**Visit note: driverless carrier for load fixtures**

The customer runs its own warehouses and repairs its own machines. Staff push loaded fixtures by hand today. They want a low driverless carrier that runs under a fixture, lifts it, carries it and sets it down. They would take about 200 a year.

**Fixtures (existing)**
- Up to 500 kg. The centre of mass is up to 100 mm off the middle and 0.74 m above the floor when carried.
- Underside 415 mm above the floor, legs 650 mm apart.
- Four 38 mm holes in the underside, 430 mm apart across travel and 304 mm along it. The carrier must centre a fixture that stands 10 mm off.
- Feet at least 15 mm clear when carried. Full lift within 4 s.

**Travel**
- 0.75 m/s laden. Turns on the spot, empty, within a 1.1 m circle.
- At most 1.0 m long and 200 kg.
- Indoor concrete, 5 to 40 °C, dusty, with 3 mm steps at joints. Ground clearance 15 mm.
- Position codes are already stuck to the floor.

**Stations**
- Guide rollers press on the flanks 106 mm above the floor.
- 48 V docks touch the middle of the left flank, plus at 204 mm and minus at 244 mm. Exposed contacts must be dead away from a dock.
- Four hours' driving between charges.

**People**
- ISO 3691-4 applies. The carrier stops within 1 m for an obstacle, without tipping. A raised load stays up if power fails.

**Upkeep**
- Site fitters change a drive wheel or the battery in 20 minutes with hand tools, leaving the load surface in place.
- A dead carrier can be pushed aside.

**Price**
- About 13,000 euros each. They compare repair bills as closely as the price.

The designer's answer:

**Fitting under the fixture**

1. **Load cases.** I allow 165 kg for the vehicle, so it weighs 665 kg laden, or 6.5 kN. A load 100 mm off the middle moves the common centre by 500 × 100 / 665 = 75 mm. I brake at 0.6 m/s², which takes 400 N.

2. **Heights.** The deck's top is at 360 mm when down. The locating pins carry the fixture at 386 and their tips reach 408, which passes 7 under the fixture. A 50 mm stroke spends 29 reaching the fixture and lifts it 21. The pin tips are 13 across, so a 38 hole can stand (38 − 13) / 2 = 12.5 mm off.

**Keeping grip, loaded or empty**

3. **Two driven wheels on the middle line.** A steered wheel at one end, with fixed wheels 300 mm behind the middle, would sweep 300 + 447 = 747 mm at the bumper: a 1.5 m circle. Wheels at the middle let the body turn about its own centre. Its furthest corner is then 480 mm out.

4. **Rockers and levers, no springs.** On a 3 mm step the front casters carry 2.0 kN and resist with about 850 N. At a friction of 0.4 the drive wheels need 2.1 kN on them for that, but the empty vehicle weighs only 1.6 kN, so springs that strong would lift it. Instead, each flank has a rocker from front caster to drive wheel. A lever from the rear caster presses on the rocker above that wheel. The wheel gets 120/300 of the front pivot's load and 112/300 of the rear one's, about 39% of the weight, so its grip grows with the load.

5. **Wheel drive.** A 400 W motor with a 30:1 hub reducer gives 1.27 × 30 × 0.9 = 34 N m, with 80 at peak. The stop needs 400 / 2 × 0.08 = 16 N m, and the step up to 48 with the load fully forward. With 160 mm wheels at 100 rpm the speed is 0.84 m/s. The motors lie inboard on the wheel axis and leave 87 mm between them for the code camera.

**Lifting a load that sits off centre**

6. **One screw and four guide rods.** Four corner screws would carry the tilt themselves, but need four nuts, four bearing sets and a belt to keep them in step. At this price I choose one 25 × 5 ball screw in the middle. Four 25.4 mm rods take the tilt, each in two bronze bushes 162 mm apart. If the holding brakes alone stop the vehicle at 0.8 m/s², a bush sees (4,905 × 0.1 + 500 × 0.8 × 0.54) / 4 / 0.162 + 500 × 0.8 / 8 = 1.1 kN, or 1.4 MPa.

7. **A gimbal on the nut.** The deck tilts slightly under an off-centre load, and a rigid joint would bend the screw. The ram therefore rests on the nut through a ring and four pins in lined bushes. With about 45 kg of deck and lift parts on top of the load, two pins share 5.35 kN, or 28 MPa on a 12 × 8 bush.

8. **Lift drive.** I use the wheels' motor again, so the fitters stock one type. A 5:1 bevel gearbox and 20:60 gears make 15:1, which gives 16.7 mm/s. Current is limited to 52%, for 10 kN against the 5.35 needed, because the end stops must bear whatever the motor gives. A ball screw runs back: the load puts 5,350 × 0.005 / 2π / 15 = 0.28 N m on the motor, and its spring brake holds 0.65.

9. **Deck.** It is 9.5 mm 6061 aluminium, about 12 kg against 34 in steel. It lies on a 19 mm steel frame. The pins stand 39 mm outside the frame's edge. With the load 100 off the middle in the worst direction, one pin carries 2.2 kN and bends a 100 mm strip of deck to about 57 MPa.

**A body that fitters can open**

10. **Chassis.** An 8 mm floor plate, four folded rails and two side frames are welded together. The lift is a separate unit on a 12.7 mm base, bolted and dowelled to the rails.

11. **Covers.** Moulded covers need tools that 200 vehicles a year repay slowly. Laser-cut 1.5 mm sheet, rolled or hemmed, needs none. Stainless strips on the flanks take the guide rollers.

12. **Electrics.** A 48 V, 30 Ah pack slides out at the front. A contactor keeps the copper charging bars dead until the charger's voltage appears on them. Safety sensors, stop buttons and bumpers at both ends act through a safety relay. A key switch lifts the wheel brakes from a small buffer pack. Along the flanks, battery-voltage leads run on the left and most 24 V and signal leads on the right. Each end cover's leads end in latching plugs.

**Making, at 200 a year**
- Laser-cut, then milled, drilled or tapped: floor plate, side frames, rockers, levers, lift base (S690, S355, S235); deck (6061); panels (5052).
- Plasma-cut and faced: lift frame (S355).
- Laser-cut and folded or rolled: rails, covers, skirt, trays, brackets.
- Turned: bosses, pivot pins, locating pins, sleeves, flanges, ram, gimbal ring.
- Hobbed from heat-treated 42CrMo4: gear and pinion.
- Moulded onto the steel rim: tyre. It is the only mould.
- Bought: motors, reducers, bevel gearbox, ball screw, bearings, bushes, rollers, casters, battery, drivers, sensors, safety parts, plugs and screws.

**Assembly**
1. Weld and coat the chassis; press in its dowels.
2. Build each rocker with its lever on the bench, then lower the pair onto the dowels.
3. Build the lift on its base and bolt it to the rails.
4. Add trays, loaded panels, harness and lift frame. Tighten the rod flanges last, once each has settled on its own guide.
5. Fit wheels, camera hatch, lift motor, battery and top covers.
6. Fit side panels, plug in and fit the end covers, then the rub strips and the deck.

**Service**
- A wheel comes out sideways once the rub strip and side panel are off (and, on the left, the contact block).
- The battery comes out forwards behind the control cover and one chock.
- Wheel motors come out downward through the camera hatch.

**Check against the brief**
- Payload 500 kg: lift force met, 10 kN against 5.35. Frame rails are estimated near 200 MPa of 355 at the worst, and the suspension arms near 325 of 690 when an off-centre load meets a twisted floor; to be tested. Arms of S355 would have a margin of only 355 / 325 = 1.09 where about 1.5 is usual, and a bent arm could drop the load. Rails of S235 would have 235 / 200 = 1.2. So rockers and levers are of S690 (690 / 325 = 2.1) and the rails of S355 (355 / 200 = 1.8). This costs more, and the welds' fatigue has to be worked out.
- Passing under the fixture: met, 408 mm high under 415, and 579 wide over contacts and strip between legs 650 apart.
- Centring from 10 mm: met by shape, 12.5.
- Feet clear by 15 mm: 21 with the load centred. Deck tilt takes some of it off centre; to be tested.
- Lift time 4 s: 3.0 s plus ramps; to be tested.
- Speed: met, 0.84 m/s against 0.75.
- Turning circle: met, 0.96 m of 1.1.
- Length: met, 894 mm of 1,000.
- Mass: 165 kg estimated; to be weighed.
- Ground clearance: met, 19 mm under the hatch where 15 is asked. Only the wheels' own hub flanges run lower, 80 − 136 / 2 = 12 mm up beside the treads.
- 3 mm steps: to be tested. From rest they need a friction of 0.34, and 0.47 with the load fully forward, where the wheels slip at the 0.4 of point 4: not met from rest. There the control has to back off and take the step rolling, by a routine not written yet: at 0.3 m/s the vehicle has 665 × 0.3² / 2 = 30 J, and the climb takes 2,800 × 0.003 = 8 J.
- Floor codes: camera fitted; reading to be tested.
- Guide rollers and dock contacts: met in position, with the strips centred 106 mm up and the bars mid-flank, plus at 204 and minus at 244. Theirs is the left flank when the far end leads, so the carrier has to enter docks that way round.
- Dead contacts: provided by the contactor; to be tested.
- Four hours: controls take 94 W and rolling about 6,500 × 0.02 × 0.84 = 110. With losses, 1,440 Wh should last; to be tested.
- Stop within 1 m: 0.84² / 1.2 = 0.59 m plus reaction; to be tested.
- Tipping: estimated at 1.7 m/s² in the worst direction. The ramp is 0.6, and the brakes alone reach 0.8; to be tested. Brakes of 1.3 N m would reach 1.6, which is too close. So all three motors have brakes of half the torque, 0.65 N m, perhaps to special order: these stop it in 0.84² / 1.6 = 0.44 m.
- Load held without power: 0.65 N m against 0.28, met.
- ISO 3691-4, dust and 5 to 40 °C, 20-minute changes, pushing a dead vehicle: to be tested.
- Price and repair bills: not costed; both have to be worked out from suppliers' prices before release. One motor type, one lift screw and sheet covers without tools serve them.

**Open points**
- The fatigue of the arms' welds has to be worked out; the model that follows has no weld sizes yet.
- The motor's maker has to confirm the 0.65 N m brake.
- Price and repair bills have to be worked out.
- All three hold up the release; the control's routine for steps can be written before delivery.

design.py (build123d, millimetres) builds the pieces and their assembly, and ends with product, the parts list, where each made piece names the folder of its shop programs. Its other words: bodies: what moves as one, the first standing still; joins: how the copies of a body hold; joints: a tree, each at 0 in the pose drawn; stops: copies that meet at the end of a range; loops: pins that close a linkage; couples: gears, screws, belts and cables; rolls: how it runs on the floor; cables: drawn only; order: each copy with the way it comes from, and how far; show: about six seconds of the product at work; along: threaded on before the wire is fixed; carries: the load of its use; yearly: how many are made in a year; spec: the ratings, loads, sizes and flows of such a product; drives: what moves each axis; tools: tool points with their payload. Part 1 of 4:

FILE: design.py
"""Under-riding warehouse AGV: two driven wheels on rockers, four casters, and a deck on a central ball screw."""

import functools
import math

from build123d import *


# ---------------------------------------------------------------- stock
SKIN, SHEET, FLAT_T, FRAME_T, FLOOR_T, DECK_T, PLATE_T, THICK_T = 1.52, 3.04, 4.76, 6.35, 7.94, 9.53, 12.7, 19.05
CLEAR = {3: 3.4, 4: 4.5, 5: 5.5, 6: 6.6, 8: 9}  # clearance holes, ISO 273
LEAD_IN, SKIM = 0.5, 0.5  # SKIM: what the mill takes off rolled plate where something seats
SIDES = (-1, 1)  # left and right; the control end faces -y


def quad(x, y):
    return [(i * x, j * y) for j in SIDES for i in SIDES]


def ring(diameter, count, start=0):
    return [polar(diameter / 2, start + 360 * k / count) for k in range(count)]


def polar(radius, angle):
    return radius * math.cos(math.radians(angle)), radius * math.sin(math.radians(angle))


def around(centres, pattern):
    return [(x + u, y + v) for x, y in centres for u, v in pattern]


# ---------------------------------------------------------------- body
HALF_W, HALF_L, BOW_R, CORNER_R = 280, 425, 800, 60
BODY_Z0, BODY_Z1, FLOOR_Z = 23, 308, 30  # the covers end above the underside of the floor plate, which takes toe jacks
BODY_H = BODY_Z1 - BODY_Z0
BOW_ANGLE = math.degrees(math.asin((HALF_W - CORNER_R) / (BOW_R - CORNER_R)))
BOW_Y = BOW_R - HALF_L  # centre of the control end's bow
CORNER_X = HALF_W - CORNER_R
SEAM_Y, SEAM_GAP, HEM = 290, 0.5, 12
FOOT_W, FOOT_HALF, FLOOR_GAP = 32, 150, 1
KEEPER_X, KEEPER_IN, KEEPER_D, KEEPER_NECK, KEEPER_GAP, KEEPER_H = 120, 20, 20, 10, 3.6, 8.5
STRIP_L, STRIP_H, STRIP_Z = 632, 60, 106
STRIP_SCREWS = quad(303, 15) + quad(110, 15)
SIDE_SCREWS, SIDE_HOLE = [(y, 228) for y in (-260, -170, 170, 260)], 5  # flush and painted; the wide hole leaves a land under the countersink
DOCK_SCREW_Y, DOCK_SCREW_Z = 120, 11  # two black screws hold the left panel beside the contact block
BUMPER_H, BUMPER_D, BUMPER_Y, BUMPER_X = 30, 22, 338, 282
BUMPER_RAIL_H, BUMPER_RAIL_Z, BUMPER_RAIL_ANGLE = 16, 38, 15.5
BUMPER_SCREW_X, BUMPER_LEAD_X, BUMPER_LEAD_D = (-195, -100, 0, 100, 195), 30, 7
LIGHT_Z, LIGHT_H, LIGHT_X, LIGHT_Y, LIGHT_PROUD, LIGHT_DEPTH = 166, 8, 197, 320, 1.6, 5
BRIDGE_W = 5  # a bridge behind each lens keeps its slot from opening in the rolls
BUTTON_X, BUTTON_Z, BUTTON_HOLE, BUTTON_TRAVEL = 197, 255, 22.3, 3  # IEC 60947-5-1 mounting hole
ISOLATOR_Z, ISOLATOR_W, ISOLATOR_HOLE, ISOLATOR_SCREWS = 245, 70, 16, quad(27, 27)
METER_Z, METER_BEZEL, METER_BODY, METER_LCD, METER_LCD_AT = 178, (61, 33, 3), (56, 28, 16), (36, 18), (-3, 0)
METER_KEY, METER_KEYS = (5, 7), [(23, s * 5) for s in SIDES]
WINDOW_Z, WINDOW_BEZEL, WINDOW_BODY = 91, (75, 38, 2), (69, 32, 30)
CONTACT_Z, CONTACT_L, CONTACT_H, CONTACT_T = 224, 170, 100, 12.7
BAR_L, BAR_H, BAR_PROUD, BAR_Y, BAR_SCREW_X = 108, 24, 1, (-20, 20), (-36, 36)
CONTACT_SCREWS, CONTACT_SEAT, CONTACT_WINDOW = quad(71, 12), 6, (104, 64)
BAR_BUSH_D, BAR_BUSH_FLANGE, BAR_WASHER_T, LUG_T, LUG_REACH, LUG_L = 9, (12, 2), 1.2, 1, 14, 12

# ---------------------------------------------------------------- deck
DECK_Z1, DECK_HALF_L = 360, 420
DECK_Z0 = DECK_Z1 - DECK_T
DECK_SCREWS = quad(152, 80) + quad(152, 240) + quad(108, 284) + [(0, -284), (0, 284)]
RAM_SCREWS = ring(80, 4)
PINS, SPARE_PINS, PIN_SCREWS = quad(215, 152), quad(208, 269), quad(18, 18)
PIN_FOOT_D, PIN_FOOT_T, PIN_SPIGOT_D, PIN_SPIGOT_L = 60, 8, 20, 2
PIN_NECK_D, PIN_NECK_L, PIN_FLANGE_D, PIN_FLANGE_T = 32, 13, 76, 5
PIN_CONE_D, PIN_WAIST_D, PIN_TIP_D, PIN_NOSE_L, PIN_L, PIN_TAP = 37, 28, 13, 8, 40, 17  # nowhere flatter than 45 degrees: it draws in a 38 hole from 12 aside
SKIRT_X, SKIRT_Y, SKIRT_H, SKIRT_R = 273, 335, 97, 4
SKIRT_LIP, SKIRT_LIP_START, SKIRT_TAP = 22, 70, 5.6
SKIRT_SCREWS = [(SKIRT_X - 14, y) for y in (-230, 0, 230)] + [(110, s * (SKIRT_Y - 14)) for s in SIDES]

# ---------------------------------------------------------------- frame
SIDE_FRAME_L, SIDE_FRAME_H, ARCH_W, ARCH_H = 632, 216, 172, 138
RAIL_X, RAIL_Y, RAIL_L, RAIL_H, RAIL_W, RAIL_R = 100, 167.5, 225, 140, 31, 8
RAIL_SCREW_X, RAIL_HOLES, RAIL_DOWEL = 121, (-97.5, -30, 0, 30, 97.5), -67.5
DOWEL_D, DOWEL_L, DOWEL_PRESS, DOWEL_SLIP, DOWEL_PLAY = 6, 16, 0.03, 0.03, 0.4
BASE_Z0 = FLOOR_Z + RAIL_H
BASE_Z1 = BASE_Z0 + PLATE_T
SHELF_Z = BASE_Z0 + FLAT_T
BASE_SCREWS = [p for y in RAIL_HOLES[:2] for p in quad(RAIL_SCREW_X, RAIL_Y + y)]
BASE_DOWELS = [(s * RAIL_SCREW_X, s * (RAIL_Y + RAIL_DOWEL)) for s in SIDES]
SHELF_SCREWS = [p for y in RAIL_HOLES[2::2] for p in quad(RAIL_SCREW_X, RAIL_Y + y)]
STRAP_SCREWS = [(s * RAIL_SCREW_X, -RAIL_Y - y) for s in SIDES for y in RAIL_HOLES[3:]]
PANEL_SCREWS = [p for p in SHELF_SCREWS if p not in STRAP_SCREWS]

# ---------------------------------------------------------------- running gear
WHEEL_D, WHEEL_W, RIM_D, HUB_D, HUB_FLANGE_Z = 160, 45, 144, 110, 16
WHEEL_Z = WHEEL_D / 2
RIM_GROOVES = [(RIM_D - 3, z - 3, z + 3) for z in (12, WHEEL_W - 12)]  # they key the tread: diameter, from, to
WHEEL_SCREWS, JACKING_HOLES, WHEEL_SCREW_SEAT, JACKING_TAP = ring(124, 8), ring(124, 2, 22.5), 38.5, 12
REDUCER_PILOT_D, REDUCER_PILOT_L, REDUCER_SCREWS = 82, 16, ring(98, 6)
MOTOR_W, MOTOR_L, MOTOR_PILOT_D, MOTOR_SHAFT_D, MOTOR_FLANGE_T = 60, 135, 50, 14, 8  # 60 servo flange
MOTOR_SCREWS, MOTOR_PLUGS, MOTOR_PLUG_H, INPUT_D, INPUT_L = ring(70, 4, 45), (-95, -120), 12, 24, 51
MOTOR_TORQUE, MOTOR_RPM, WHEEL_RATIO, BEVEL_RATIO = 1.27, 3000, 30, 5
# Each flank stands on a rocker, from front caster to drive wheel, and a lever, from rear caster to a roller over that wheel. The chassis rests on their four pivots.
# So the drive wheels keep 37 to 43% of the laden weight. With 500 kg 0.74 m above the floor and 100 off centre in the worst way,
# the stop ramp of 0.6 m/s2 needs a friction of 0.26, and the vehicle tips at 1.8 m/s2 forward, 1.7 backward and 2.1 sideways; the brakes alone give 0.8.
ARM_X, PIVOT_Y, PIVOT_Z, CASTER_Y, ARM_END_R = 188, -180, 65, 300, 58
LEVER_X, LEVER_Y = ARM_X - 1.5, 188  # a little inboard, so that its cheek passes the rocker
ROCKER_SWING = 3  # 9.4 at the wheel; the lever follows
CASTER_TOE, WHEEL_TOE = 38, 90  # from the pivot to where the rocker meets the floor plate
ROCKER_CROWN, LEVER_CROWN = 50, 64  # above the pivot
NECK_R, NECK_H, NECK_BACK = 5, 40, 16  # where an arm steps over its caster pad: the inside corner, and the ridge above and behind it
ROLLER_Z, ROLLER_D, ROLLER_W, ROLLER_STUD_D, ROLLER_STUD_L = 141, 22, 12, 10, 23  # track roller KR 22, ISO 7063: 0.7 kN on it, 1.1 at the worst, of 4.4
FORK_W, FORK_REACH, FORK_WALL = ROLLER_D + 0.2, 10, 6  # the roller runs 8.5 each way in it
PIVOT_D, PIVOT_PLAY, BOSS_D, BOSS_SHOULDER_D, BOSS_L, BUSH_D, BUSH_L, BUSH_FLANGE = 20, 0.04, 40, 44, 36, 24, 16, 2
SEAT_T, SEAT_W, SEAT_H, SEAT_FOOT_L, SEAT_FOOT_T, SEAT_SCREW_X, SEAT_DOWEL_DEPTH = 19.05, 40, 57, 72, 12, 28, 9
SEAT_AT = BOSS_L / 2 + BUSH_FLANGE + 0.2 + SEAT_T / 2
GROOVE_D, GROOVE_W = 17, 7
CASTERS, CASTER_H, CASTER_D, CASTER_TRAIL = quad(ARM_X, CASTER_Y), 105, 75, 28
CASTER_PLATE, CASTER_PLATE_T, CASTER_SCREWS, CASTER_OPENING = 92, 5, quad(36, 36), 154
GUARD_X, GUARD_W, GUARD_HALF, GUARD_H, GUARD_SCREW = 202, 64, 90, 146, (32, 106)
CAMERA_Z, CAMERA_H, CAMERA_SCREWS, CAMERA_LEG_Y, CAMERA_BRACKET_W = 100, 38, quad(18, 14), -42, 72
CAMERA_PLUG, CAMERA_VIEW = (18, 33, CAMERA_Z + 29), (100, 56)  # the plug is on its rear face, out of the wheel motors' swing
HATCH, HATCH_LAP, HATCH_SCREWS, CAMERA_DOWELS, CAMERA_DOWEL_L = (280, 94), (10, 21), quad(130, 57), [(s * 70, 57) for s in SIDES], 10
SOUNDER_AT, SOUNDER_SCREWS, SOUNDER_H = (60, 325), quad(29, 29), 30

# ---------------------------------------------------------------- lift
STROKE, OVERTRAVEL, LEAD = 50, 2, 5
LIFT_FRAME_T = THICK_T - SKIM  # under the rated load it slopes 1 mrad at the rods
FRAME_Z0 = DECK_Z0 - LIFT_FRAME_T
BASE_HALF, LIFT_FRAME_HALF, FACED_HALF, LOBE_D, HEAD_SEAT = (192, 150), (176, 298), 160, 76, (11, 6.5)  # HEAD_SEAT: counterbore of an M6 cap screw
DECK_DOWELS, DECK_DOWEL_PROUD = [(s * 152, 0) for s in SIDES], 5
HOUSING_D, HOUSING_FLANGE_D, HOUSING_FLANGE_T, HOUSING_LIP, HOUSING_SCREWS = 62, 90, 10, (40, 6), ring(76, 4, 45)
BEARING_BORE, BEARING_D, BEARING_W = 20, 47, 14  # 7204 B 2RS, ISO 15: sealed and greased for life
BEARING_Z1 = BASE_Z1 + HOUSING_FLANGE_T
BEARING_Z0 = BEARING_Z1 - 2 * BEARING_W
SPACER_D, SPACER_L, LOCKNUT_T = 29, 11, 9
CAP_D, CAP_T, CAP_GAP = 96, FRAME_T, 2
MODULE, GEAR_TEETH, PINION_TEETH, BACKLASH = 2, 60, 20, 0.1
GEAR_W, PINION_W, PINION_HUB_D, PINION_HUB_L, PINION_BORE = 18, 20, 30, 12, 16
GEAR_HOLES, GEAR_HOLE_D = ring(74, 6, 30), 22
GEAR_KEY, PINION_KEY = (6, 12.8), (5, 10.3)  # DIN 6885: width, and the keyway's floor from the axis
GEAR_Z = BEARING_Z1 + SPACER_L
PINION_Z = GEAR_Z - 1 - PINION_HUB_L
PINION_Y = MODULE * (GEAR_TEETH + PINION_TEETH) / 2
BEVEL_SCREWS, BEVEL_AXIS_Z, BEVEL_REACH = ring(68, 4, 45), -45, 60
SPINDLE_D, SPINDLE_Z0, SPINDLE_Z1 = 25, 143, 336
NUT_Z, NUT_D, NUT_L, NUT_FLANGE_D, NUT_FLANGE_T, GREASE_ANGLE = 232, 40, 51, 62, 10, -22.5  # 25 x 5 ball nut, DIN 69051 form B
NUT_SCREWS = [polar(25.5, a + b) for a in (0, 180) for b in (-45, 0, 45)]
# The nut hangs in a gimbal, so that the guides alone take an off-centre load. The deck's 4 mrad of tilt leave 3 N m of pin friction on the nut, and it floats 1 each way along the pins.
CARRIER_Z, CARRIER_L, GIMBAL_GAP, GIMBAL_D, GIMBAL_FLOAT = NUT_Z + NUT_FLANGE_T, 28, 2, 90, 1
GIMBAL_PIN_D, GIMBAL_PIN_L, GIMBAL_BUSH_D, GIMBAL_BUSH_L, GIMBAL_RIM = 12, 22, 14, 8, 12  # 28 MPa on a bush under the rated load
RAM_D, RAM_BORE, RAM_FLANGE_D, RAM_FLANGE_T, RAM_SPIGOT_D, RAM_SPIGOT_L, CARRIER_TAP = 64, 44, 96, 12, 50, 4, 13
RAM_Z = CARRIER_Z + CARRIER_L + GIMBAL_GAP
RAM_L = FRAME_Z0 - RAM_Z
GIMBAL_Z = (CARRIER_Z + CARRIER_L - GIMBAL_RIM, RAM_Z + GIMBAL_RIM + GIMBAL_GAP)  # the carrier's pins lie along y, the ram's along x
RAM_KEEPERS, RAM_DOWEL = ring(80, 2, 135), ring(80, 1, 45)  # they clock the ram, and hold it while the deck is off
# Each rod runs in two bronze bushes 162 apart. The rated load 100 off centre in a brake stop puts 185 N m on a rod: 1.1 kN on a bush, 1.4 MPa, and 115 MPa in the rod.
GUIDES, ROD_D, ROD_PLAY, ROD_PRESS, ROD_TAP = quad(156, 115), 25.4, 0.1, 0.04, 19
ROD_FLANGE_D, ROD_FLANGE_T, ROD_HUB_D, ROD_HUB_L, ROD_LIP, ROD_SCREWS = 70, 10, 44, 36, (CLEAR[8], 6), ring(56, 4, 45)
SLEEVE_D, SLEEVE_BORE, SLEEVE_FLANGE_D, SLEEVE_FLANGE_T, SLEEVE_SCREWS = 40, 28.575, 63.5, 8, ring(52, 4, 45)
SLEEVE_Z0, SLEEVE_Z, SLEEVE_Z1 = 100, BASE_Z1 - SKIM, FRAME_Z0 - ROD_HUB_L - OVERTRAVEL  # lower end, flange, upper end
GUIDE_BUSH_D, GUIDE_BUSH_L, STOP_WASHER_D = 31.75, 31.75, 40
ROD_Z0 = SLEEVE_Z0 - STROKE - OVERTRAVEL
ROD_L = FRAME_Z0 - ROD_LIP[1] - ROD_Z0
EYES = quad(150, 42)
SENSOR_X, SENSOR_L, SENSOR_T, SENSOR_SCREW_Y, SENSOR_GAP = 90, 42, 10, (-14, -4), 2
TONGUE_Z, TONGUE_H, WARNING = 225, 20, 3  # the flag's edge reaches each switch so far before the stroke ends
SENSOR_Z = (TONGUE_Z + WARNING, TONGUE_Z + TONGUE_H + STROKE - WARNING)
BRACKET_SCREWS, FLAG_SCREWS = around([(SENSOR_X + 27, 0)], quad(7, 14)), [(SENSOR_X + 8, 26), (SENSOR_X + 8, 42)]
HOOD_X, HOOD_Y, HOOD_H, HOOD_FOOT, HOOD_OPENING, HOOD_SCREWS = 66, 111, 43, 19, 66, [(78, -60), (78, 60)]
TRAY_SCREWS, TIE_X, TIE_Y, TIE_SPAN = [(182, y) for y in (-55, 0, 55)], 225, (-80, 80), 42

# ---------------------------------------------------------------- electrics
BATTERY, BATTERY_Y, STRAP_Y, STRAP_TONGUE_Y, STRAP_GAP = (190, 220, 200), -225, (-311, -178), -150, 6
STRAP_Z = FLOOR_Z + BATTERY[2] + STRAP_GAP + SHEET
CROSS_Y, CROSS_TIE_X, CROSS_PITCH = -181, 45, 5.5
BATTERY_GLANDS, GLAND_L, HANDLE_Z, HANDLE_W, HANDLE_PROUD, HANDLE_T = [(x, 170) for x in (-44, -60, -76)], 6, 100, 114, 42, 12
LEDGE_Z, LEDGE_DEPTH, CHOCK_W, CHOCK_SCREWS = 26, 18, 160, [(s * 68, -22) for s in SIDES]
PAD, PAD_GAP = (60, 12, 3), 2
ENTRY_X, ENTRY_W, ENTRY_DEPTH, ENTRY_Y, ENTRY_HOLES = 66, 62, 25, 166, {40: 4, 48: 5, 57: 6, 67: 6, 78: 7, 90: 7}  # cable diameters by x
SHELF_X, SHELF_Y = (106, 268), (155, 330)
PILLARS, PILLAR_D, PILLAR_TAP, TOP_COVER_Z, TOP_COVER_OPENING = quad(256, 318) + quad(116, 320), 12.7, 13, 300, (390, 310)
BOARD_AT, BOARD, BOARD_T, BOARD_SCREWS, STANDOFF_L = (200, -208), (120, 96), 1.6, quad(55, 43) + [(0, -27), (0, 27)], 12
BOARD_R, BOARD_Z = 3, BASE_Z0 + STANDOFF_L
BOARD_PLUGS = {"supply": (-38, -41), "relay": (-19, -41), "bars": (0, -41), "front lights": (19, -41), "charge": (38, -41),
               "can": (-39, 41), "battery": (-23, 41), "lift down": (-7, 41), "lift up": (9, 41), "rear lights": (24, 41), "sounder": (39, 41)}
EAR_L, EAR_T, SOCKET_H = 12, 3, 6
# Cased units: width, length, height, and their sockets across and along.
CASES = {"Servo driver": (36, 120, 52, 2, 5), "Computer": (110, 120, 42, 1, 5), "Ethernet switch": (28, 80, 48, 1, 3), "Wireless client": (28, 80, 48, 1, 3),
         "Terminal strip": (40, 110, 24, 2, 5), "Converter": (74, 60, 32, 1, 2), "Safety relay": (44, 100, 50, 2, 5), "Fuse": (104, 76, 32, 0, 0),
         "Bus block": (40, 90, 22, 2, 4), "Contactor": (40, 44, 48, 2, 3), "Inertial unit": (30, 40, 16, 1, 1), "Precharge unit": (36, 36, 22, 2, 2),
         "Brake chopper": (22, 100, 30, 1, 1), "Backup pack": (26, 110, 50, 1, 2), "Power socket": (30, 36, 24, 1, 3), "Cover socket": (30, 66, 24, 1, 6),
         "Sense fuse": (20, 36, 30, 1, 2), "Speed monitor": (80, 80, 24, 2, 2)}
# Five ways 20 apart: the plus bar, three MIDI fuses (41 x 12 on M5 studs 30 apart, ISO 8820-5) and the minus bar. The lugs come in by mouths in one end: across, and high.
FUSE_WAY, FUSE_MOUTHS = 20, {"plus": (-40, 20), "60 A": (-20, 20), "40 A": (0, 20), "15 A": (20, 20), "minus": (34, 10), "dock minus": (45, 23), "bus minus": (45, 10)}
# Where they stand: x, y, z and turn. Power and cover sockets face the end covers, and their plugs pass 50 under the skirt's edge.
STANDS = {"Servo driver": [(x, 255, SHELF_Z, 0) for x in (-152, -85, 85)], "Computer": [(0, 255, SHELF_Z, 0)],
          "Ethernet switch": [(150, 240, SHELF_Z, 0)], "Wireless client": [(188, 240, SHELF_Z, 0)], "Terminal strip": [(232, 232, SHELF_Z, 0)],
          "Converter": [(-60, 325, FLOOR_Z, 0)], "Safety relay": [(195, -281, SHELF_Z, 90)], "Fuse": [(-47, -258, STRAP_Z, 90)],
          "Bus block": [(-155, -225, SHELF_Z, 0), (-224, 240, SHELF_Z, 0)], "Contactor": [(-240, y, SHELF_Z, 0) for y in (-194, -266)],
          "Inertial unit": [(-108, 0, BASE_Z1, 0)], "Precharge unit": [(-198, -186, SHELF_Z, 0)],
          "Brake chopper": [(-256, 240, SHELF_Z, 0)], "Backup pack": [(-188, 245, SHELF_Z, 0)],
          "Power socket": [(x, -320, SHELF_Z, 90) for x in (-154, -216)], "Cover socket": [(178, s * 320, SHELF_Z, -90 * s) for s in SIDES],
          "Sense fuse": [(-198, -262, SHELF_Z, 0)], "Speed monitor": [(52, -257, STRAP_Z, 0)]}
PLUG_L, PLUG_NOSE, PLUG_WALL = 18, 10, 3
HUB_X, HUB_Z, HUB, HUB_PORTS = 96, 205, (30, 90, 20), (-36, -18, 0, 18, 36)
MONITOR_Z, MONITOR, STUD_OFF = 88, (30, 44, 20), 7
CLAMP_X, CLAMP_Z, CLAMP_HOLES, CLAMP_PITCH, CLAMP_DEPTH = -90, (ISOLATOR_Z, 229), ((7, 7), (5, 8, 4)), 16, 14  # on the control cover, on the far cover
CLIP_X, CLIP_Z, CLIP_DEPTH = (-140, -10), 136, 6


# ================================================================ places
def facing(origin, way, across=None):
    """A place whose z points the given way."""
    return Plane(origin=origin, x_dir=across, z_dir=way).location


def on_bow(x, z, depth=0):
    """A place on the control end's wall, z outward and y up, so far under the outer face."""
    sine = x / BOW_R
    cosine = math.sqrt(1 - sine ** 2)
    return facing(((BOW_R - depth) * sine, BOW_Y - (BOW_R - depth) * cosine, z), (sine, -cosine, 0), (cosine, sine, 0))


def on_side(side, x, y=0, z=0):
    """A place at the left or right, z outward and y up."""
    return facing((side * x, y, z), (side, 0, 0), (0, side, 0))


def spots(frames, points, z=0, under=False):
    """A place at each point in each frame; under: upside down, for what goes in from the far side."""
    return [frame * Pos(*point, z) * Rot(180 * under, 0, 0) for frame in frames for point in points]


def stands(name):
    return [Pos(x, y, z) * Rot(0, 0, turn) for x, y, z, turn in STANDS[name]]


def ears(name):
    return [(0, s * (CASES[name][1] + EAR_L) / 2) for s in SIDES]


def sockets(name):
    width, length, _, across, along = CASES[name]
    return [((i - (across - 1) / 2) * width / 2, (k - (along - 1) / 2) * min(length / along, 26)) for i in range(across) for k in range(along)]


def studs(length):
    return [(0, s * (length / 2 + STUD_OFF)) for s in SIDES]


def clamp_rows(holes):
    return [(k - (len(holes) - 1) / 2) * CLAMP_PITCH for k in range(len(holes))]


def ear_holes(names, count=slice(None)):
    return [tuple(place.position)[:2] for name in names for place in spots(stands(name)[count], ears(name))]


ORIGIN, CENTRE = [Pos()], [(0, 0)]
ENDS = [Pos(), Rot(0, 0, 180)]  # control end, far end
FLANKS = [Rot(0, 0, 180), Pos()]  # left, right
DRIVES = [on_side(s, ARM_X + PLATE_T / 2, 0, WHEEL_Z) for s in SIDES]
PIVOTS = [on_side(s, x, y, PIVOT_Z) for x, y in ((ARM_X, PIVOT_Y), (LEVER_X, LEVER_Y)) for s in SIDES]
ROLLERS = [on_side(s, LEVER_X - PLATE_T / 2, 0, ROLLER_Z) for s in SIDES]
SEATS = [pivot * Pos(0, FLOOR_Z - PIVOT_Z, s * SEAT_AT) * Rot(-90, 0, 0) for pivot in PIVOTS for s in (1, -1)]
SEAT_SCREWS = [(-SEAT_SCREW_X, 0), (SEAT_SCREW_X, 0)]
BEVEL_INPUT = facing((0, PINION_Y + BEVEL_REACH, BASE_Z0 + BEVEL_AXIS_Z), (0, -1, 0), (0, 0, 1))
MOTORS = [drive * Pos(0, 0, -REDUCER_PILOT_L) * Rot(0, 0, -90 * s) for s, drive in zip(SIDES, DRIVES)] + [BEVEL_INPUT]  # the wheel motors' plugs face aft, over the hatch
GIMBAL_PINS = [facing((0, 0, z), way) for z, ways in zip(GIMBAL_Z, ([(0, s, 0) for s in SIDES], [(s, 0, 0) for s in SIDES])) for way in ways]
GREASE_PORT = facing((*polar(NUT_FLANGE_D / 2, GREASE_ANGLE), NUT_FLANGE_T / 2), (*polar(1, GREASE_ANGLE), 0))
PINION = Pos(0, PINION_Y) * Rot(0, 0, 180 / PINION_TEETH)
CONTACT = on_side(-1, HALF_W, 0, CONTACT_Z)
STRIPS = [on_side(s, HALF_W, 0, STRIP_Z) for s in SIDES]
LIGHTS = [end * Pos(0, 0, LIGHT_Z) * Rot(0, flip, 0) for end in ENDS for flip in (180, 0)]
BRIDGE = Pos(0, BOW_Y) * Rot(0, 0, BOW_ANGLE) * Pos(-1, -BOW_R)  # where bow and corner meet, y inward
STOP, RESET, ISOLATOR = on_bow(BUTTON_X, BUTTON_Z), on_bow(-BUTTON_X, BUTTON_Z), on_bow(0, ISOLATOR_Z)
STOPS = [end * STOP for end in ENDS]  # at opposite corners; the far one
RELEASE, ANTENNA, INLET = ENDS[1] * RESET, ENDS[1] * ISOLATOR, ENDS[1] * on_bow(0, METER_Z)
INWARD = Rot(180, 0, 0)
HUBS = [end * on_bow(HUB_X, HUB_Z, SKIN) for end in ENDS]
MONITORS = [end * on_bow(HUB_X, MONITOR_Z, SKIN) for end in ENDS]
CLAMPS = [end * on_bow(CLAMP_X, z, SKIN) for end, z in zip(ENDS, CLAMP_Z)]
STUDS = [place for hub, monitor, clamp, holes in zip(HUBS, MONITORS, CLAMPS, CLAMP_HOLES)
         for place in spots([hub], studs(HUB[1]), under=True) + spots([monitor], studs(MONITOR[1]), under=True) + spots([clamp], studs(CLAMP_PITCH * len(holes)), under=True)]
CLIPS = [end * on_bow(x, CLIP_Z, SKIN) for end in ENDS for x in CLIP_X]
DOCK_SCREWS = [(-DOCK_SCREW_Y, CONTACT_Z + s * DOCK_SCREW_Z) for s in SIDES]
FLOOR_DOWELS = [tuple(seat.position)[:2] for seat in SEATS]
SENSORS = [on_side(-1, -SENSOR_X, 0, z) for z in SENSOR_Z]
KEEPERS = [tuple(on_bow(s * KEEPER_X, 0, SKIN + KEEPER_IN).position)[:2] for s in SIDES]
CHOCKS = [Pos(0, BATTERY_Y) * end * Pos(0, -BATTERY[1] / 2) for end in ENDS]
UNDER_FLOOR = FLOOR_Z - FLOOR_T
UP, DOWN = (Align.CENTER, Align.CENTER, Align.MIN), (Align.CENTER, Align.CENTER, Align.MAX)


# ================================================================ common features
def plan(inset=0.0, half_l=HALF_L):
    """The body's outline: straight flanks, bowed ends and round corners."""
    with BuildSketch() as sketch:
        with Locations((0, half_l - BOW_R)):
            Circle(BOW_R - inset)
        with Locations((0, BOW_R - half_l)):
            Circle(BOW_R - inset, mode=Mode.INTERSECT)
        Rectangle(2 * (HALF_W - inset), 2 * BOW_R, mode=Mode.INTERSECT)
        fillet([v for v in sketch.vertices() if abs(v.X) > CORNER_X and abs(v.Y) > 1], CORNER_R - inset)
    return sketch.sketch


def band(outer, inner, corners):
    """The strip between two insets of the outline, as far as it lies in a polygon."""
    with BuildSketch() as sketch:
        add(plan(outer))
        if inner is not None:
            add(plan(inner), mode=Mode.SUBTRACT)
        Polygon(*corners, align=None, mode=Mode.INTERSECT)
    return sketch.sketch


def beyond(y, half=2 * HALF_W):
    """The corners of all that lies toward the control end from -y."""
    return [(-half, -y), (-half, -2 * HALF_L), (half, -2 * HALF_L), (half, -y)]


def folded(points, thickness, radius):
    """The section of a folded sheet round its middle line, with this inside radius."""
    with BuildSketch() as sketch:
        with BuildLine() as middle:
            FilletPolyline(*points, radius=radius + thickness / 2)
            offset(amount=thickness / 2, side=Side.BOTH)
        make_face()
        for end, before in ((points[0], points[1]), (points[-1], points[-2])):
            with Locations(Pos(*end) * Rot(0, 0, math.degrees(math.atan2(end[1] - before[1], end[0] - before[0])))):
                Rectangle(thickness, 1.2 * thickness, align=(Align.MIN, Align.CENTER), mode=Mode.SUBTRACT)
    return sketch.sketch


def turned(profile):
    """The half section of a turned piece from its corners (radius, z)."""
    with BuildSketch(Plane.XZ) as sketch:
        Polygon(*profile, align=None)
    return sketch.sketch


def hoop(d, z0, z1, outside):
    """The corners of the ring that a groove takes out."""
    return [(d / 2, z0), (outside / 2, z0), (outside / 2, z1), (d / 2, z1)]


def sleeve(bore, outside, z0, z1, edge=LEAD_IN):
    """The corners of a ring with all edges broken."""
    r, R = bore / 2, outside / 2
    return [(r + edge, z0), (R - edge, z0), (R, z0 + edge), (R, z1 - edge), (R - edge, z1), (r + edge, z1), (r, z1 - edge), (r, z0 + edge)]


def rod(d, length, edge):
    """The corners of a rod with both ends chamfered."""
    return [(0, 0), *sleeve(0, d, 0, length, edge)[1:5], (0, length)]


def drill(places, d, depth, sink=None, counterbore=None):
    """Holes down from each place; sink: the screw size of a countersink (ISO 10642); counterbore: diameter and depth."""
    with Locations(*places):
        Cylinder(d / 2, depth, align=DOWN, mode=Mode.SUBTRACT)
        if sink:
            Cone(d / 2, 1.12 * sink, 1.12 * sink - d / 2, align=DOWN, mode=Mode.SUBTRACT)
        if counterbore:
            Cylinder(counterbore[0] / 2, counterbore[1], align=DOWN, mode=Mode.SUBTRACT)


def top(points, z):
    return spots(ORIGIN, points, z)


def bottom(points, z=0):
    return spots(ORIGIN, points, z, under=True)


def bore(places, d, depth):
    """Seats down from each place, with a lead-in."""
    drill(places, d, depth)
    with Locations(*places):
        Cone(d / 2, d / 2 + LEAD_IN, LEAD_IN, align=DOWN, mode=Mode.SUBTRACT)


def puck(d, z0, z1, at=(0, 0), mode=Mode.ADD):
    with Locations((*at, z0)):
        Cylinder(d / 2, z1 - z0, align=UP, mode=mode)


def block(x, y, z, mode=Mode.ADD):
    """A box between two values on each axis."""
    with Locations((sum(x) / 2, sum(y) / 2, sum(z) / 2)):
        Box(abs(x[1] - x[0]), abs(y[1] - y[0]), abs(z[1] - z[0]), mode=mode)


def slab(width, length, radius, z0, z1, at=(0, 0), mode=Mode.ADD, plane=Plane.XY):
    """A rounded rectangle, raised from z0 to z1."""
    with BuildSketch(plane.offset(z0)) as sketch:
        with Locations(at):
            RectangleRounded(width, length, radius)
    extrude(sketch.sketch, amount=z1 - z0, mode=mode)


def seat_on_bow():
    """Takes the bowed wall's room out of a fitting that is drawn at its place on the wall."""
    with BuildSketch(Plane.XZ) as wall:
        with Locations((0, -BOW_R)):
            Circle(BOW_R)
            Circle(BOW_R - SKIN, mode=Mode.SUBTRACT)
    extrude(wall.sketch, amount=ISOLATOR_W, both=True, mode=Mode.SUBTRACT)


# ================================================================ chassis
def make_floor_plate():
    with BuildPart() as part:
        with BuildSketch():
            add(plan(SKIN + FLOOR_GAP))
            with Locations(*CASTERS):
                Circle(CASTER_OPENING / 2, mode=Mode.SUBTRACT)
            for flank in FLANKS:  # wheel wells, open to the flank so that a wheel comes off sideways
                with Locations(flank * Pos(249, 0)):
                    RectangleRounded(100, 150, 8, mode=Mode.SUBTRACT)
                with Locations(flank * Pos(192, 0)):
                    RectangleRounded(40, 100, 8, mode=Mode.SUBTRACT)
            RectangleRounded(*HATCH, 10, mode=Mode.SUBTRACT)  # camera and wheel motors come out here
            with Locations(*around([SOUNDER_AT], CENTRE + ring(38, 6))):
                Circle(5, mode=Mode.SUBTRACT)
        extrude(amount=FLOOR_T)
        drill(top([tuple(p.position)[:2] for p in spots(SEATS, SEAT_SCREWS)], FLOOR_T), 8, FLOOR_T)
        drill(top(quad(GUARD_X + GUARD_SCREW[0], GUARD_SCREW[1]), FLOOR_T), 5, FLOOR_T)
        drill(top(around([SOUNDER_AT], SOUNDER_SCREWS) + ear_holes(["Converter"]) + HATCH_SCREWS, FLOOR_T), 4, FLOOR_T)
        drill(spots(ENDS, KEEPERS, FLOOR_T), 5, FLOOR_T)
        drill(spots(CHOCKS, CHOCK_SCREWS, FLOOR_T), 6, FLOOR_T)
        drill(top(FLOOR_DOWELS + CAMERA_DOWELS, FLOOR_T), DOWEL_D - DOWEL_PRESS, FLOOR_T)
    return part.part


def make_frame_rail():
    with BuildPart() as part:
        middle = RAIL_H - FRAME_T / 2
        extrude(Plane.XZ * folded([(FRAME_T / 2, 0), (FRAME_T / 2, middle), (RAIL_W, middle)], FRAME_T, RAIL_R), amount=RAIL_L / 2, both=True)
        slab(130, 60, 20, 0, FRAME_T, at=(0, 66), mode=Mode.SUBTRACT, plane=Plane.YZ)
        drill(top([(RAIL_SCREW_X - RAIL_X, y) for y in RAIL_HOLES], RAIL_H), 6, FRAME_T)
        drill(top([(RAIL_SCREW_X - RAIL_X, RAIL_DOWEL)], RAIL_H), DOWEL_D + DOWEL_PLAY, FRAME_T)
    return part.part


def make_side_frame():
    with BuildPart() as part:
        with BuildSketch():
            with Locations((0, SIDE_FRAME_H / 2)):
                Rectangle(SIDE_FRAME_L, SIDE_FRAME_H)
            with Locations((0, CONTACT_Z - FLOOR_Z)):
                RectangleRounded(*CONTACT_WINDOW, 8, mode=Mode.SUBTRACT)
            RectangleRounded(ARCH_W, 2 * ARCH_H, 40, mode=Mode.SUBTRACT)  # the wheel comes out here
            with Locations((-206, 100), (206, 100)):
                RectangleRounded(150, 150, 20, mode=Mode.SUBTRACT)
        extrude(amount=FRAME_T)
        tapped = around([(0, STRIP_Z - FLOOR_Z)], STRIP_SCREWS) + around([(0, CONTACT_Z - FLOOR_Z)], CONTACT_SCREWS)
        drill(top(tapped + around([(0, -FLOOR_Z)], DOCK_SCREWS), FRAME_T), 5, FRAME_T)
        bore(top(around([(0, -FLOOR_Z)], SIDE_SCREWS), FRAME_T), 3, FRAME_T)
    return part.part


def make_wheel_guard():
    with BuildPart() as part:
        low, high, foot = SKIN / 2, GUARD_H - SKIN / 2, GUARD_SCREW[1] + 10
        half = [(foot, low), (GUARD_HALF, low), (GUARD_HALF, high - 44), (GUARD_HALF - 44, high)]
        extrude(Plane.YZ * folded([(-y, z) for y, z in half] + half[::-1], SKIN, SKIN), amount=GUARD_W)
        drill(top([(GUARD_SCREW[0], s * GUARD_SCREW[1]) for s in SIDES], SKIN), CLEAR[5], SKIN)
    return part.part


HATCH_HOLE = 5  # leaves a land under the countersink


def make_camera_bracket():
    """Shuts the floor's hatch from below, on two dowels that keep the camera's calibration; its arm is folded up through the hatch."""
    with BuildPart() as part:
        high, leg, half = CAMERA_Z + CAMERA_H - UNDER_FLOOR + SHEET / 2, CAMERA_LEG_Y - SHEET / 2, CAMERA_BRACKET_W / 2
        slab(*[size + 2 * lap for size, lap in zip(HATCH, HATCH_LAP)], 8, -SHEET, 0)
        block((-half - SHEET, half + SHEET), (-HATCH[1], CAMERA_LEG_Y + 1.5 * SHEET), (-SHEET, 0), Mode.SUBTRACT)
        extrude(Plane.YZ * folded([(0, -SHEET / 2), (leg, -SHEET / 2), (leg, high), (26, high)], SHEET, SHEET), amount=half, both=True)
        slab(*CAMERA_VIEW, 20, -SHEET, 0, mode=Mode.SUBTRACT)
        drill(top(CAMERA_DOWELS, 0), DOWEL_D + 0.1, SHEET)
        drill(bottom(HATCH_SCREWS, -SHEET), HATCH_HOLE, SHEET, sink=4)
        drill(top(CAMERA_SCREWS, high + SHEET / 2), CLEAR[4], SHEET)
    return part.part


# ================================================================ suspension and wheels
def toe(reach, swing):
    """The corner of the lower edge, so far from the pivot, that meets the floor plate at that swing."""
    return reach, (polar(reach, swing)[1] - PIVOT_Z + FLOOR_Z) / polar(1, swing)[0]


def caster_limb(reach, start, crown):
    """The corners of an arm from its toe out over the caster pad and back to the pivot."""
    pad, neck = CASTER_H + DECK_T - PIVOT_Z, reach - CASTER_PLATE / 2 - 8
    return [start, (neck, pad - 12), (neck, pad), (reach + 30, pad), (reach + 30, pad + 12), (neck - NECK_BACK, pad + NECK_H), (MOTOR_W / 2, crown)]


def round_neck(limb):
    """Rounds the inside corner beside the caster pad, which the caster's load pulls open."""
    fillet(vertices().sort_by_distance((*limb[2], 0))[0], NECK_R)


WHEEL_ON_ARM = (-PIVOT_Y, WHEEL_Z - PIVOT_Z)
FORK_END = (-PIVOT_Y - FORK_REACH, ROLLER_Z - PIVOT_Z + (FORK_W - ROLLER_D) / 2)  # the centre of its round end
ARM_TOP = FORK_END[1] + FORK_W / 2 + FORK_WALL


def make_rocker_arm(fork_w=FORK_W):
    """The lever's roller presses on the floor of the fork above the wheel; the horn over it only keeps the roller in when the vehicle is hoisted."""
    with BuildPart() as part:
        limb = [(-u, v) for u, v in caster_limb(CASTER_Y + PIVOT_Y, toe(CASTER_TOE, ROCKER_SWING), ROCKER_CROWN)]
        low, tip = around([WHEEL_ON_ARM], [polar(ARM_END_R - 1, 220)])[0], -PIVOT_Y + FORK_REACH
        horn = [(tip, WHEEL_ON_ARM[1]), (tip, ARM_TOP), (FORK_END[0] - FORK_W, ARM_TOP), (-PIVOT_Y - ARM_END_R, ROCKER_CROWN + 8)]
        with BuildSketch():
            Polygon(*limb[::-1], toe(WHEEL_TOE, ROCKER_SWING), low, *horn, (20, ROCKER_CROWN), align=None)
            round_neck(limb)
            with Locations(WHEEL_ON_ARM):
                Circle(ARM_END_R)
            with Locations((FORK_END[0] + ARM_END_R, FORK_END[1])):
                SlotCenterToCenter(2 * ARM_END_R, fork_w, mode=Mode.SUBTRACT)
        extrude(amount=PLATE_T)
        bore(top(CENTRE, PLATE_T), BOSS_D, PLATE_T)
        bore(top([WHEEL_ON_ARM], PLATE_T), REDUCER_PILOT_D, PLATE_T)
        drill(top(around([WHEEL_ON_ARM], REDUCER_SCREWS), PLATE_T), CLEAR[6], PLATE_T)
    return part.part


def make_caster_lever():
    with BuildPart() as part:
        limb = caster_limb(CASTER_Y - LEVER_Y, (34, 12), LEVER_CROWN)
        with BuildSketch():
            nose = [(y - LEVER_Y, v) for y, v in ((46, ARM_TOP), (46, 72), (72, 36))]  # it stands off the rocker's round end
            Polygon(*limb, (-80, ARM_TOP), *nose, (-26, -30), (28, -30), align=None)
            round_neck(limb)
        extrude(amount=PLATE_T)
        bore(top(CENTRE, PLATE_T), BOSS_D, PLATE_T)
    return part.part


CHEEK_R, CHEEK_L, CHEEK_HOLE = 12, 92, ROLLER_STUD_D + 0.02


def make_lever_cheek():
    """Lapped onto the lever's inner face, so that the roller runs in the lever's own plane; drawn about the roller."""
    with BuildPart() as part:
        with BuildSketch():
            Polygon((0, -7), (40, -7), (78, -34), (CHEEK_L, -34), (CHEEK_L, 8), (40, CHEEK_R), (0, CHEEK_R), align=None)
            Circle(CHEEK_R)
        extrude(amount=PLATE_T)
        drill(top(CENTRE, PLATE_T), CHEEK_HOLE, PLATE_T)
    return part.part


def make_caster_pad():
    with BuildPart() as part:
        slab(CASTER_PLATE + 4, CASTER_PLATE + 4, 10, 0, DECK_T)
        drill(top(CASTER_SCREWS, DECK_T), 8, DECK_T)
    return part.part


# Its shoulder sets it in the arm for welding.
BOSS = [*sleeve(BUSH_D, BOSS_D - 0.2, -BOSS_L / 2, BOSS_L / 2)[:3], (BOSS_D / 2 - 0.1, PLATE_T / 2), (BOSS_SHOULDER_D / 2, PLATE_T / 2),
        *sleeve(BUSH_D, BOSS_SHOULDER_D, -BOSS_L / 2, BOSS_L / 2)[3:]]


def make_pivot_boss():
    with BuildPart() as part:
        revolve(turned(BOSS), Axis.Z)
    return part.part


PIN_END = SEAT_AT + SEAT_T / 2
PIVOT_R = (PIVOT_D - PIVOT_PLAY) / 2
PIVOT_PIN = [(0, -PIN_END), (PIVOT_R - 1, -PIN_END), (PIVOT_R, 1 - PIN_END), (PIVOT_R, PIN_END), (12.5, PIN_END), (12.5, PIN_END + 3.5), (12, PIN_END + 4), (0, PIN_END + 4)]
# Grooves for the set screws, and the wheel's run-out under the head: diameter, from, to.
PIVOT_GROOVES = [(GROOVE_D, s * SEAT_AT - GROOVE_W / 2, s * SEAT_AT + GROOVE_W / 2) for s in SIDES] + [(PIVOT_D - 1, PIN_END - 2, PIN_END)]


def make_pivot_pin():
    with BuildPart() as part:
        revolve(turned(PIVOT_PIN), Axis.Z)
        for groove in PIVOT_GROOVES:
            revolve(turned(hoop(*groove, 2 * PIVOT_D)), Axis.Z, mode=Mode.SUBTRACT)
    return part.part


def make_pivot_seat():
    with BuildPart() as part:
        across = (-SEAT_T / 2, SEAT_T / 2)
        block((-SEAT_FOOT_L / 2, SEAT_FOOT_L / 2), across, (0, SEAT_FOOT_T))
        block((-SEAT_W / 2, SEAT_W / 2), across, (0, SEAT_H))
        bore([facing((0, -SEAT_T / 2, PIVOT_Z - FLOOR_Z), (0, -1, 0))], PIVOT_D, SEAT_T)
        drill(top(SEAT_SCREWS, SEAT_FOOT_T), CLEAR[8], SEAT_FOOT_T)
        drill(top(CENTRE, SEAT_H), 6, SEAT_H - PIVOT_Z + FLOOR_Z)
        drill(bottom(CENTRE), DOWEL_D - 0.2, SEAT_DOWEL_DEPTH + 2, counterbore=(DOWEL_D + DOWEL_SLIP, SEAT_DOWEL_DEPTH))
    return part.part


RIM = sleeve(HUB_D, RIM_D, 0, WHEEL_W)


def make_wheel_rim():
    with BuildPart() as part:
        revolve(turned(RIM), Axis.Z)
        for groove in RIM_GROOVES:
            revolve(turned(hoop(*groove, WHEEL_D)), Axis.Z, mode=Mode.SUBTRACT)
        drill(top(WHEEL_SCREWS, WHEEL_W), CLEAR[5], WHEEL_W, counterbore=(9.5, WHEEL_W - WHEEL_SCREW_SEAT))
        drill(top(JACKING_HOLES, WHEEL_W), 6, WHEEL_W, counterbore=(CLEAR[6], WHEEL_W - JACKING_TAP))
    return part.part


def make_tyre():
    """A polyurethane tread, crowned from its middle."""
    with BuildPart() as part:
        z0, z1, edge = LEAD_IN, WHEEL_W - LEAD_IN, WHEEL_D / 2 - 0.6
        with BuildSketch(Plane.XZ) as section:
            Polygon((RIM_D / 2, z0), (edge, z0), (WHEEL_D / 2, WHEEL_W / 2), (edge, z1), (RIM_D / 2, z1), align=None)
            fillet([v for v in section.vertices() if abs(v.X - edge) < 0.01], 3)
        revolve(axis=Axis.Z)
        for groove in RIM_GROOVES:
            revolve(turned(hoop(*groove, RIM_D)), Axis.Z)
    return part.part

# ================================================================ lift
def make_lift_base():
    with BuildPart() as part:
        with BuildSketch():
            RectangleRounded(2 * BASE_HALF[0], 2 * BASE_HALF[1], 25)
            with Locations((0, -BASE_HALF[1])):  # the battery stands here
                RectangleRounded(2 * RAIL_X + 4, 90, 12, mode=Mode.SUBTRACT)
        extrude(amount=PLATE_T)
        bore(top(CENTRE, PLATE_T), HOUSING_D, PLATE_T)
        bore(top([(0, PINION_Y)], PLATE_T), MOTOR_PILOT_D, PLATE_T)
        drill(top(GUIDES, PLATE_T), SLEEVE_FLANGE_D + 1, SKIM)
        bore(top(GUIDES, PLATE_T - SKIM), SLEEVE_D, PLATE_T)
        drill(top(BASE_SCREWS, PLATE_T), CLEAR[6], PLATE_T)
        drill(top(around([(0, PINION_Y)], BEVEL_SCREWS), PLATE_T), CLEAR[5], PLATE_T)
        drill(top(EYES, PLATE_T), 8, PLATE_T)
        drill(top(HOUSING_SCREWS + around(GUIDES, SLEEVE_SCREWS), PLATE_T), 6, PLATE_T)
        drill(top(BASE_DOWELS, PLATE_T), DOWEL_D - DOWEL_PRESS, PLATE_T)
        drill(top(BRACKET_SCREWS, PLATE_T) + spots(FLANKS, TRAY_SCREWS + HOOD_SCREWS, PLATE_T), 5, PLATE_T)
        drill(top(ear_holes(["Inertial unit"]), PLATE_T), 4, PLATE_T)
    return part.part


def lift_frame_outline():
    with BuildSketch() as sketch:
        RectangleRounded(2 * LIFT_FRAME_HALF[0], 2 * LIFT_FRAME_HALF[1], 50)
        with Locations(*GUIDES):
            Circle(LOBE_D / 2)
        fillet([v for v in sketch.vertices() if abs(abs(v.X) - LIFT_FRAME_HALF[0]) < 0.01 and abs(v.Y) < FACED_HALF], 12)
        with Locations((0, -184), (0, 184)):
            RectangleRounded(252, 168, 50, mode=Mode.SUBTRACT)
    return sketch.sketch


def make_lift_frame():
    """Its faced underside is z = 0. The rod flanges have no pilot: each settles on its own guide before its screws are drawn."""
    with BuildPart() as part:
        extrude(Plane.XY.offset(-SKIM) * lift_frame_outline(), amount=THICK_T)
        block((-HALF_W, HALF_W), (-FACED_HALF, FACED_HALF), (-SKIM, 0), Mode.SUBTRACT)
        bore(bottom(CENTRE), RAM_SPIGOT_D, THICK_T)
        drill(top(RAM_SCREWS, LIFT_FRAME_T), CLEAR[6], THICK_T)
        drill(top(RAM_KEEPERS + around(GUIDES, ROD_SCREWS), LIFT_FRAME_T), CLEAR[6], THICK_T, counterbore=HEAD_SEAT)
        drill(top(DECK_SCREWS, LIFT_FRAME_T), 6, THICK_T)
        drill(top(FLAG_SCREWS, LIFT_FRAME_T), 5, THICK_T)
        drill(top(DECK_DOWELS, LIFT_FRAME_T), DOWEL_D - DOWEL_PRESS, THICK_T)
        drill(top(RAM_DOWEL, LIFT_FRAME_T), DOWEL_D + DOWEL_PLAY, THICK_T)
    return part.part


HOUSING_Z0 = HOUSING_FLANGE_T - 2 * BEARING_W - HOUSING_LIP[1]
HOUSING_R = HOUSING_D / 2 - 0.02
HOUSING = [(HOUSING_LIP[0] / 2, HOUSING_Z0), (HOUSING_R - 1, HOUSING_Z0), (HOUSING_R, HOUSING_Z0 + 1), (HOUSING_R, 0), (HOUSING_FLANGE_D / 2, 0),
           (HOUSING_FLANGE_D / 2, HOUSING_FLANGE_T), (BEARING_D / 2 + LEAD_IN, HOUSING_FLANGE_T), (BEARING_D / 2, HOUSING_FLANGE_T - LEAD_IN),
           (BEARING_D / 2, HOUSING_Z0 + HOUSING_LIP[1]), (HOUSING_LIP[0] / 2, HOUSING_Z0 + HOUSING_LIP[1])]


def make_bearing_housing():
    with BuildPart() as part:
        revolve(turned(HOUSING), Axis.Z)
        drill(top(HOUSING_SCREWS, HOUSING_FLANGE_T), CLEAR[6], HOUSING_FLANGE_T)
    return part.part


def make_bearing_cap():
    """Holds the bearings down when the screw draws the deck onto its lower stops. It closes round the spacer, under the gear, and so roofs the upper seal."""
    with BuildPart() as part:
        puck(CAP_D, 0, CAP_T)
        drill(top(CENTRE, CAP_T), SPACER_D + 2 * CAP_GAP, CAP_T)
        drill(top(HOUSING_SCREWS, CAP_T), CLEAR[6], CAP_T)
    return part.part


SPACER = sleeve(BEARING_BORE + 0.2, SPACER_D, 0, SPACER_L)


def make_spindle_spacer():
    with BuildPart() as part:
        revolve(turned(SPACER), Axis.Z)
    return part.part


def teeth(count):
    """An involute spur gear's outline, 20 degrees, with a tooth on +x."""
    pitch = MODULE * count / 2
    base, tip, root = polar(pitch, 20)[0], pitch + MODULE, pitch - 1.25 * MODULE
    involute = lambda r: math.degrees(math.sqrt((r / base) ** 2 - 1) - math.acos(base / r))
    half = lambda r: 90 / count - math.degrees(BACKLASH / 2 / pitch) + involute(pitch) - involute(max(r, base))
    start = max(base, root + 0.3 * MODULE)
    radii, foot = [start + (tip - start) * k / 4 for k in range(5)], half(start) + math.degrees(0.2 * MODULE / root)
    with BuildLine() as tooth:
        for s in SIDES:
            flank = [polar(r, s * half(r)) for r in radii]
            ThreePointArc(*flank[:3])
            ThreePointArc(*flank[2:])
            Line(flank[0], polar(root, s * foot))
        Line(polar(tip, -half(tip)), polar(tip, half(tip)))
        Line(polar(root, foot), polar(root, 360 / count - foot))
    return Face(Wire([edge.rotate(Axis.Z, 360 * k / count) for k in range(count) for edge in tooth.edges()]))


def make_spindle_gear():
    with BuildPart() as part:
        extrude(teeth(GEAR_TEETH), amount=GEAR_W, dir=(0, 0, 1))
        bore(top(CENTRE, GEAR_W), BEARING_BORE, GEAR_W)
        block((0, GEAR_KEY[1]), (-GEAR_KEY[0] / 2, GEAR_KEY[0] / 2), (0, GEAR_W), Mode.SUBTRACT)
        drill(top(GEAR_HOLES, GEAR_W), GEAR_HOLE_D, GEAR_W)
    return part.part


PINION_L = PINION_HUB_L + PINION_W
PINION_SET_SCREW = facing((0, PINION_HUB_D / 2, PINION_HUB_L / 2), (0, 1, 0))


def make_pinion():
    with BuildPart() as part:
        extrude(Plane.XY.offset(PINION_HUB_L) * teeth(PINION_TEETH), amount=PINION_W, dir=(0, 0, 1))
        puck(PINION_HUB_D, 0, PINION_HUB_L)
        bore(bottom(CENTRE), PINION_BORE, PINION_L)
        block((0, PINION_KEY[1]), (-PINION_KEY[0] / 2, PINION_KEY[0] / 2), (0, PINION_L), Mode.SUBTRACT)
        drill([PINION_SET_SCREW], 5, PINION_HUB_D / 2)
    return part.part


def make_gear_hood():
    """One half; it keeps the grease in, and fingers and cables out."""
    with BuildPart() as part:
        x, y, high, relief = HOOD_X - SKIN / 2, HOOD_Y - SKIN / 2, HOOD_H - SKIN / 2, 3 * SKIN
        extrude(Plane.XZ * folded([(SEAM_GAP, high), (x, high), (x, SKIN / 2), (HOOD_X + HOOD_FOOT, SKIN / 2)], SKIN, SKIN), amount=HOOD_Y - relief, both=True)
        extrude(Plane.YZ.offset(SEAM_GAP) * folded([(-y, SEAM_GAP), (-y, high), (y, high), (y, SEAM_GAP)], SKIN, SKIN), amount=HOOD_X - relief - SEAM_GAP)
        drill(top(CENTRE, HOOD_H), HOOD_OPENING, SKIN)
        drill(top(HOOD_SCREWS, SKIN), CLEAR[5], SKIN)
    return part.part


RAM_SPIGOT_R = RAM_SPIGOT_D / 2 - 0.03
RAM = [(RAM_BORE / 2 + LEAD_IN, 0), (RAM_D / 2 - LEAD_IN, 0), (RAM_D / 2, LEAD_IN), (RAM_D / 2, RAM_L - RAM_FLANGE_T - 2), (RAM_D / 2 + 2, RAM_L - RAM_FLANGE_T),
       (RAM_FLANGE_D / 2, RAM_L - RAM_FLANGE_T), (RAM_FLANGE_D / 2, RAM_L), (RAM_SPIGOT_R, RAM_L), (RAM_SPIGOT_R, RAM_L + RAM_SPIGOT_L - 1),
       (RAM_SPIGOT_R - 1, RAM_L + RAM_SPIGOT_L), (RAM_BORE / 2, RAM_L + RAM_SPIGOT_L), (RAM_BORE / 2, LEAD_IN)]
CARRIER = sleeve(NUT_D, RAM_D, 0, CARRIER_L)
GIMBAL_RING_Z = GIMBAL_Z[0] - GIMBAL_RIM
GIMBAL_RING = sleeve(RAM_D + 2 * GIMBAL_FLOAT, GIMBAL_D, 0, GIMBAL_Z[1] + GIMBAL_RIM - GIMBAL_RING_Z)


def gimbal_holes(pins, outside, z):
    """Where the pins' axes leave a piece of that diameter which stands at height z."""
    return [Pos(0, 0, -z) * pin * Pos(0, 0, outside / 2) for pin in pins]


def make_ram():
    with BuildPart() as part:
        revolve(turned(RAM), Axis.Z)
        drill(top(RAM_SCREWS + RAM_KEEPERS, RAM_L), 6, RAM_FLANGE_T)
        drill(top(RAM_DOWEL, RAM_L), DOWEL_D - DOWEL_PRESS, RAM_FLANGE_T)
        drill(gimbal_holes(GIMBAL_PINS[2:], RAM_D, RAM_Z), GIMBAL_BUSH_D, RAM_D / 2)
    return part.part


def make_nut_carrier():
    with BuildPart() as part:
        revolve(turned(CARRIER), Axis.Z)
        drill(bottom(NUT_SCREWS), 6, CARRIER_TAP)
        drill(bottom(NUT_SCREWS), 5, CARRIER_TAP + 3)
        drill(gimbal_holes(GIMBAL_PINS[:2], RAM_D, CARRIER_Z), GIMBAL_BUSH_D, RAM_D / 2)
    return part.part


def make_gimbal_ring():
    with BuildPart() as part:
        revolve(turned(GIMBAL_RING), Axis.Z)
        drill(gimbal_holes(GIMBAL_PINS, GIMBAL_D, GIMBAL_RING_Z), GIMBAL_PIN_D - DOWEL_PRESS, GIMBAL_D / 2)
    return part.part


GUIDE_ROD = rod(ROD_D, ROD_L, 1)


def make_guide_rod():
    with BuildPart() as part:
        revolve(turned(GUIDE_ROD), Axis.Z)
        for end in (top(CENTRE, ROD_L), bottom(CENTRE)):
            drill(end, 8, ROD_TAP)
            drill(end, 6.8, ROD_TAP + 4)
    return part.part


ROD_SEAT_R = (ROD_D - ROD_PRESS) / 2
ROD_FLANGE = [(ROD_SEAT_R + LEAD_IN, -ROD_HUB_L), (ROD_HUB_D / 2 - LEAD_IN, -ROD_HUB_L), (ROD_HUB_D / 2, LEAD_IN - ROD_HUB_L), (ROD_HUB_D / 2, -ROD_FLANGE_T - 1),
              (ROD_HUB_D / 2 + 1, -ROD_FLANGE_T), (ROD_FLANGE_D / 2, -ROD_FLANGE_T), (ROD_FLANGE_D / 2, 0), (ROD_LIP[0] / 2, 0), (ROD_LIP[0] / 2, -ROD_LIP[1]),
              (ROD_SEAT_R, -ROD_LIP[1]), (ROD_SEAT_R, LEAD_IN - ROD_HUB_L)]


def make_rod_flange():
    """Pressed onto its rod up to the lip, and screwed to it. The end of its hub is the lift's lower stop."""
    with BuildPart() as part:
        revolve(turned(ROD_FLANGE), Axis.Z)
        drill(top(ROD_SCREWS, 0), 6, ROD_FLANGE_T)
        drill(top(CENTRE, 0), *ROD_LIP, sink=8)
    return part.part


def make_stop_washer():
    with BuildPart() as part:
        puck(STOP_WASHER_D, 0, FLAT_T)
        drill(top(CENTRE, FLAT_T), CLEAR[8], FLAT_T)
    return part.part


def sleeve_end(z):
    """The corners of one end of a guide sleeve, from the bush's shoulder round to the outside."""
    r, R, back = GUIDE_BUSH_D / 2, SLEEVE_D / 2 - 0.02, -math.copysign(1, z)
    shoulder, edge = z + back * GUIDE_BUSH_L, z + back * LEAD_IN
    return [(SLEEVE_BORE / 2, shoulder), (r, shoulder), (r, edge), (r + LEAD_IN, z), (R - LEAD_IN, z), (R, edge)]


GUIDE_SLEEVE = [*sleeve_end(SLEEVE_Z0 - SLEEVE_Z), (SLEEVE_D / 2 - 0.02, 0), (SLEEVE_FLANGE_D / 2, 0), (SLEEVE_FLANGE_D / 2, SLEEVE_FLANGE_T),
                (SLEEVE_D / 2 - 0.02, SLEEVE_FLANGE_T), *sleeve_end(SLEEVE_Z1 - SLEEVE_Z)[::-1]]


def make_guide_sleeve():
    """Reaches through the lift base, with a bush at each end; the face of its flange is z = 0."""
    with BuildPart() as part:
        revolve(turned(GUIDE_SLEEVE), Axis.Z)
        drill(top(SLEEVE_SCREWS, SLEEVE_FLANGE_T), CLEAR[6], SLEEVE_FLANGE_T)
    return part.part


def make_sensor_bracket():
    with BuildPart() as part:
        high = SENSOR_Z[1] + 12 - BASE_Z1
        extrude(Plane.XZ * folded([(SHEET / 2, high), (SHEET / 2, SHEET / 2), (42, SHEET / 2)], SHEET, SHEET), amount=24, both=True)
        drill(top(around([(-SENSOR_X, 0)], BRACKET_SCREWS), SHEET), CLEAR[5], SHEET)
        drill([facing((0, y, z - BASE_Z1), (-1, 0, 0)) for z in SENSOR_Z for y in SENSOR_SCREW_Y], 3, SHEET)
    return part.part


FLAG_X = SENSOR_X - SENSOR_T - SENSOR_GAP - SHEET
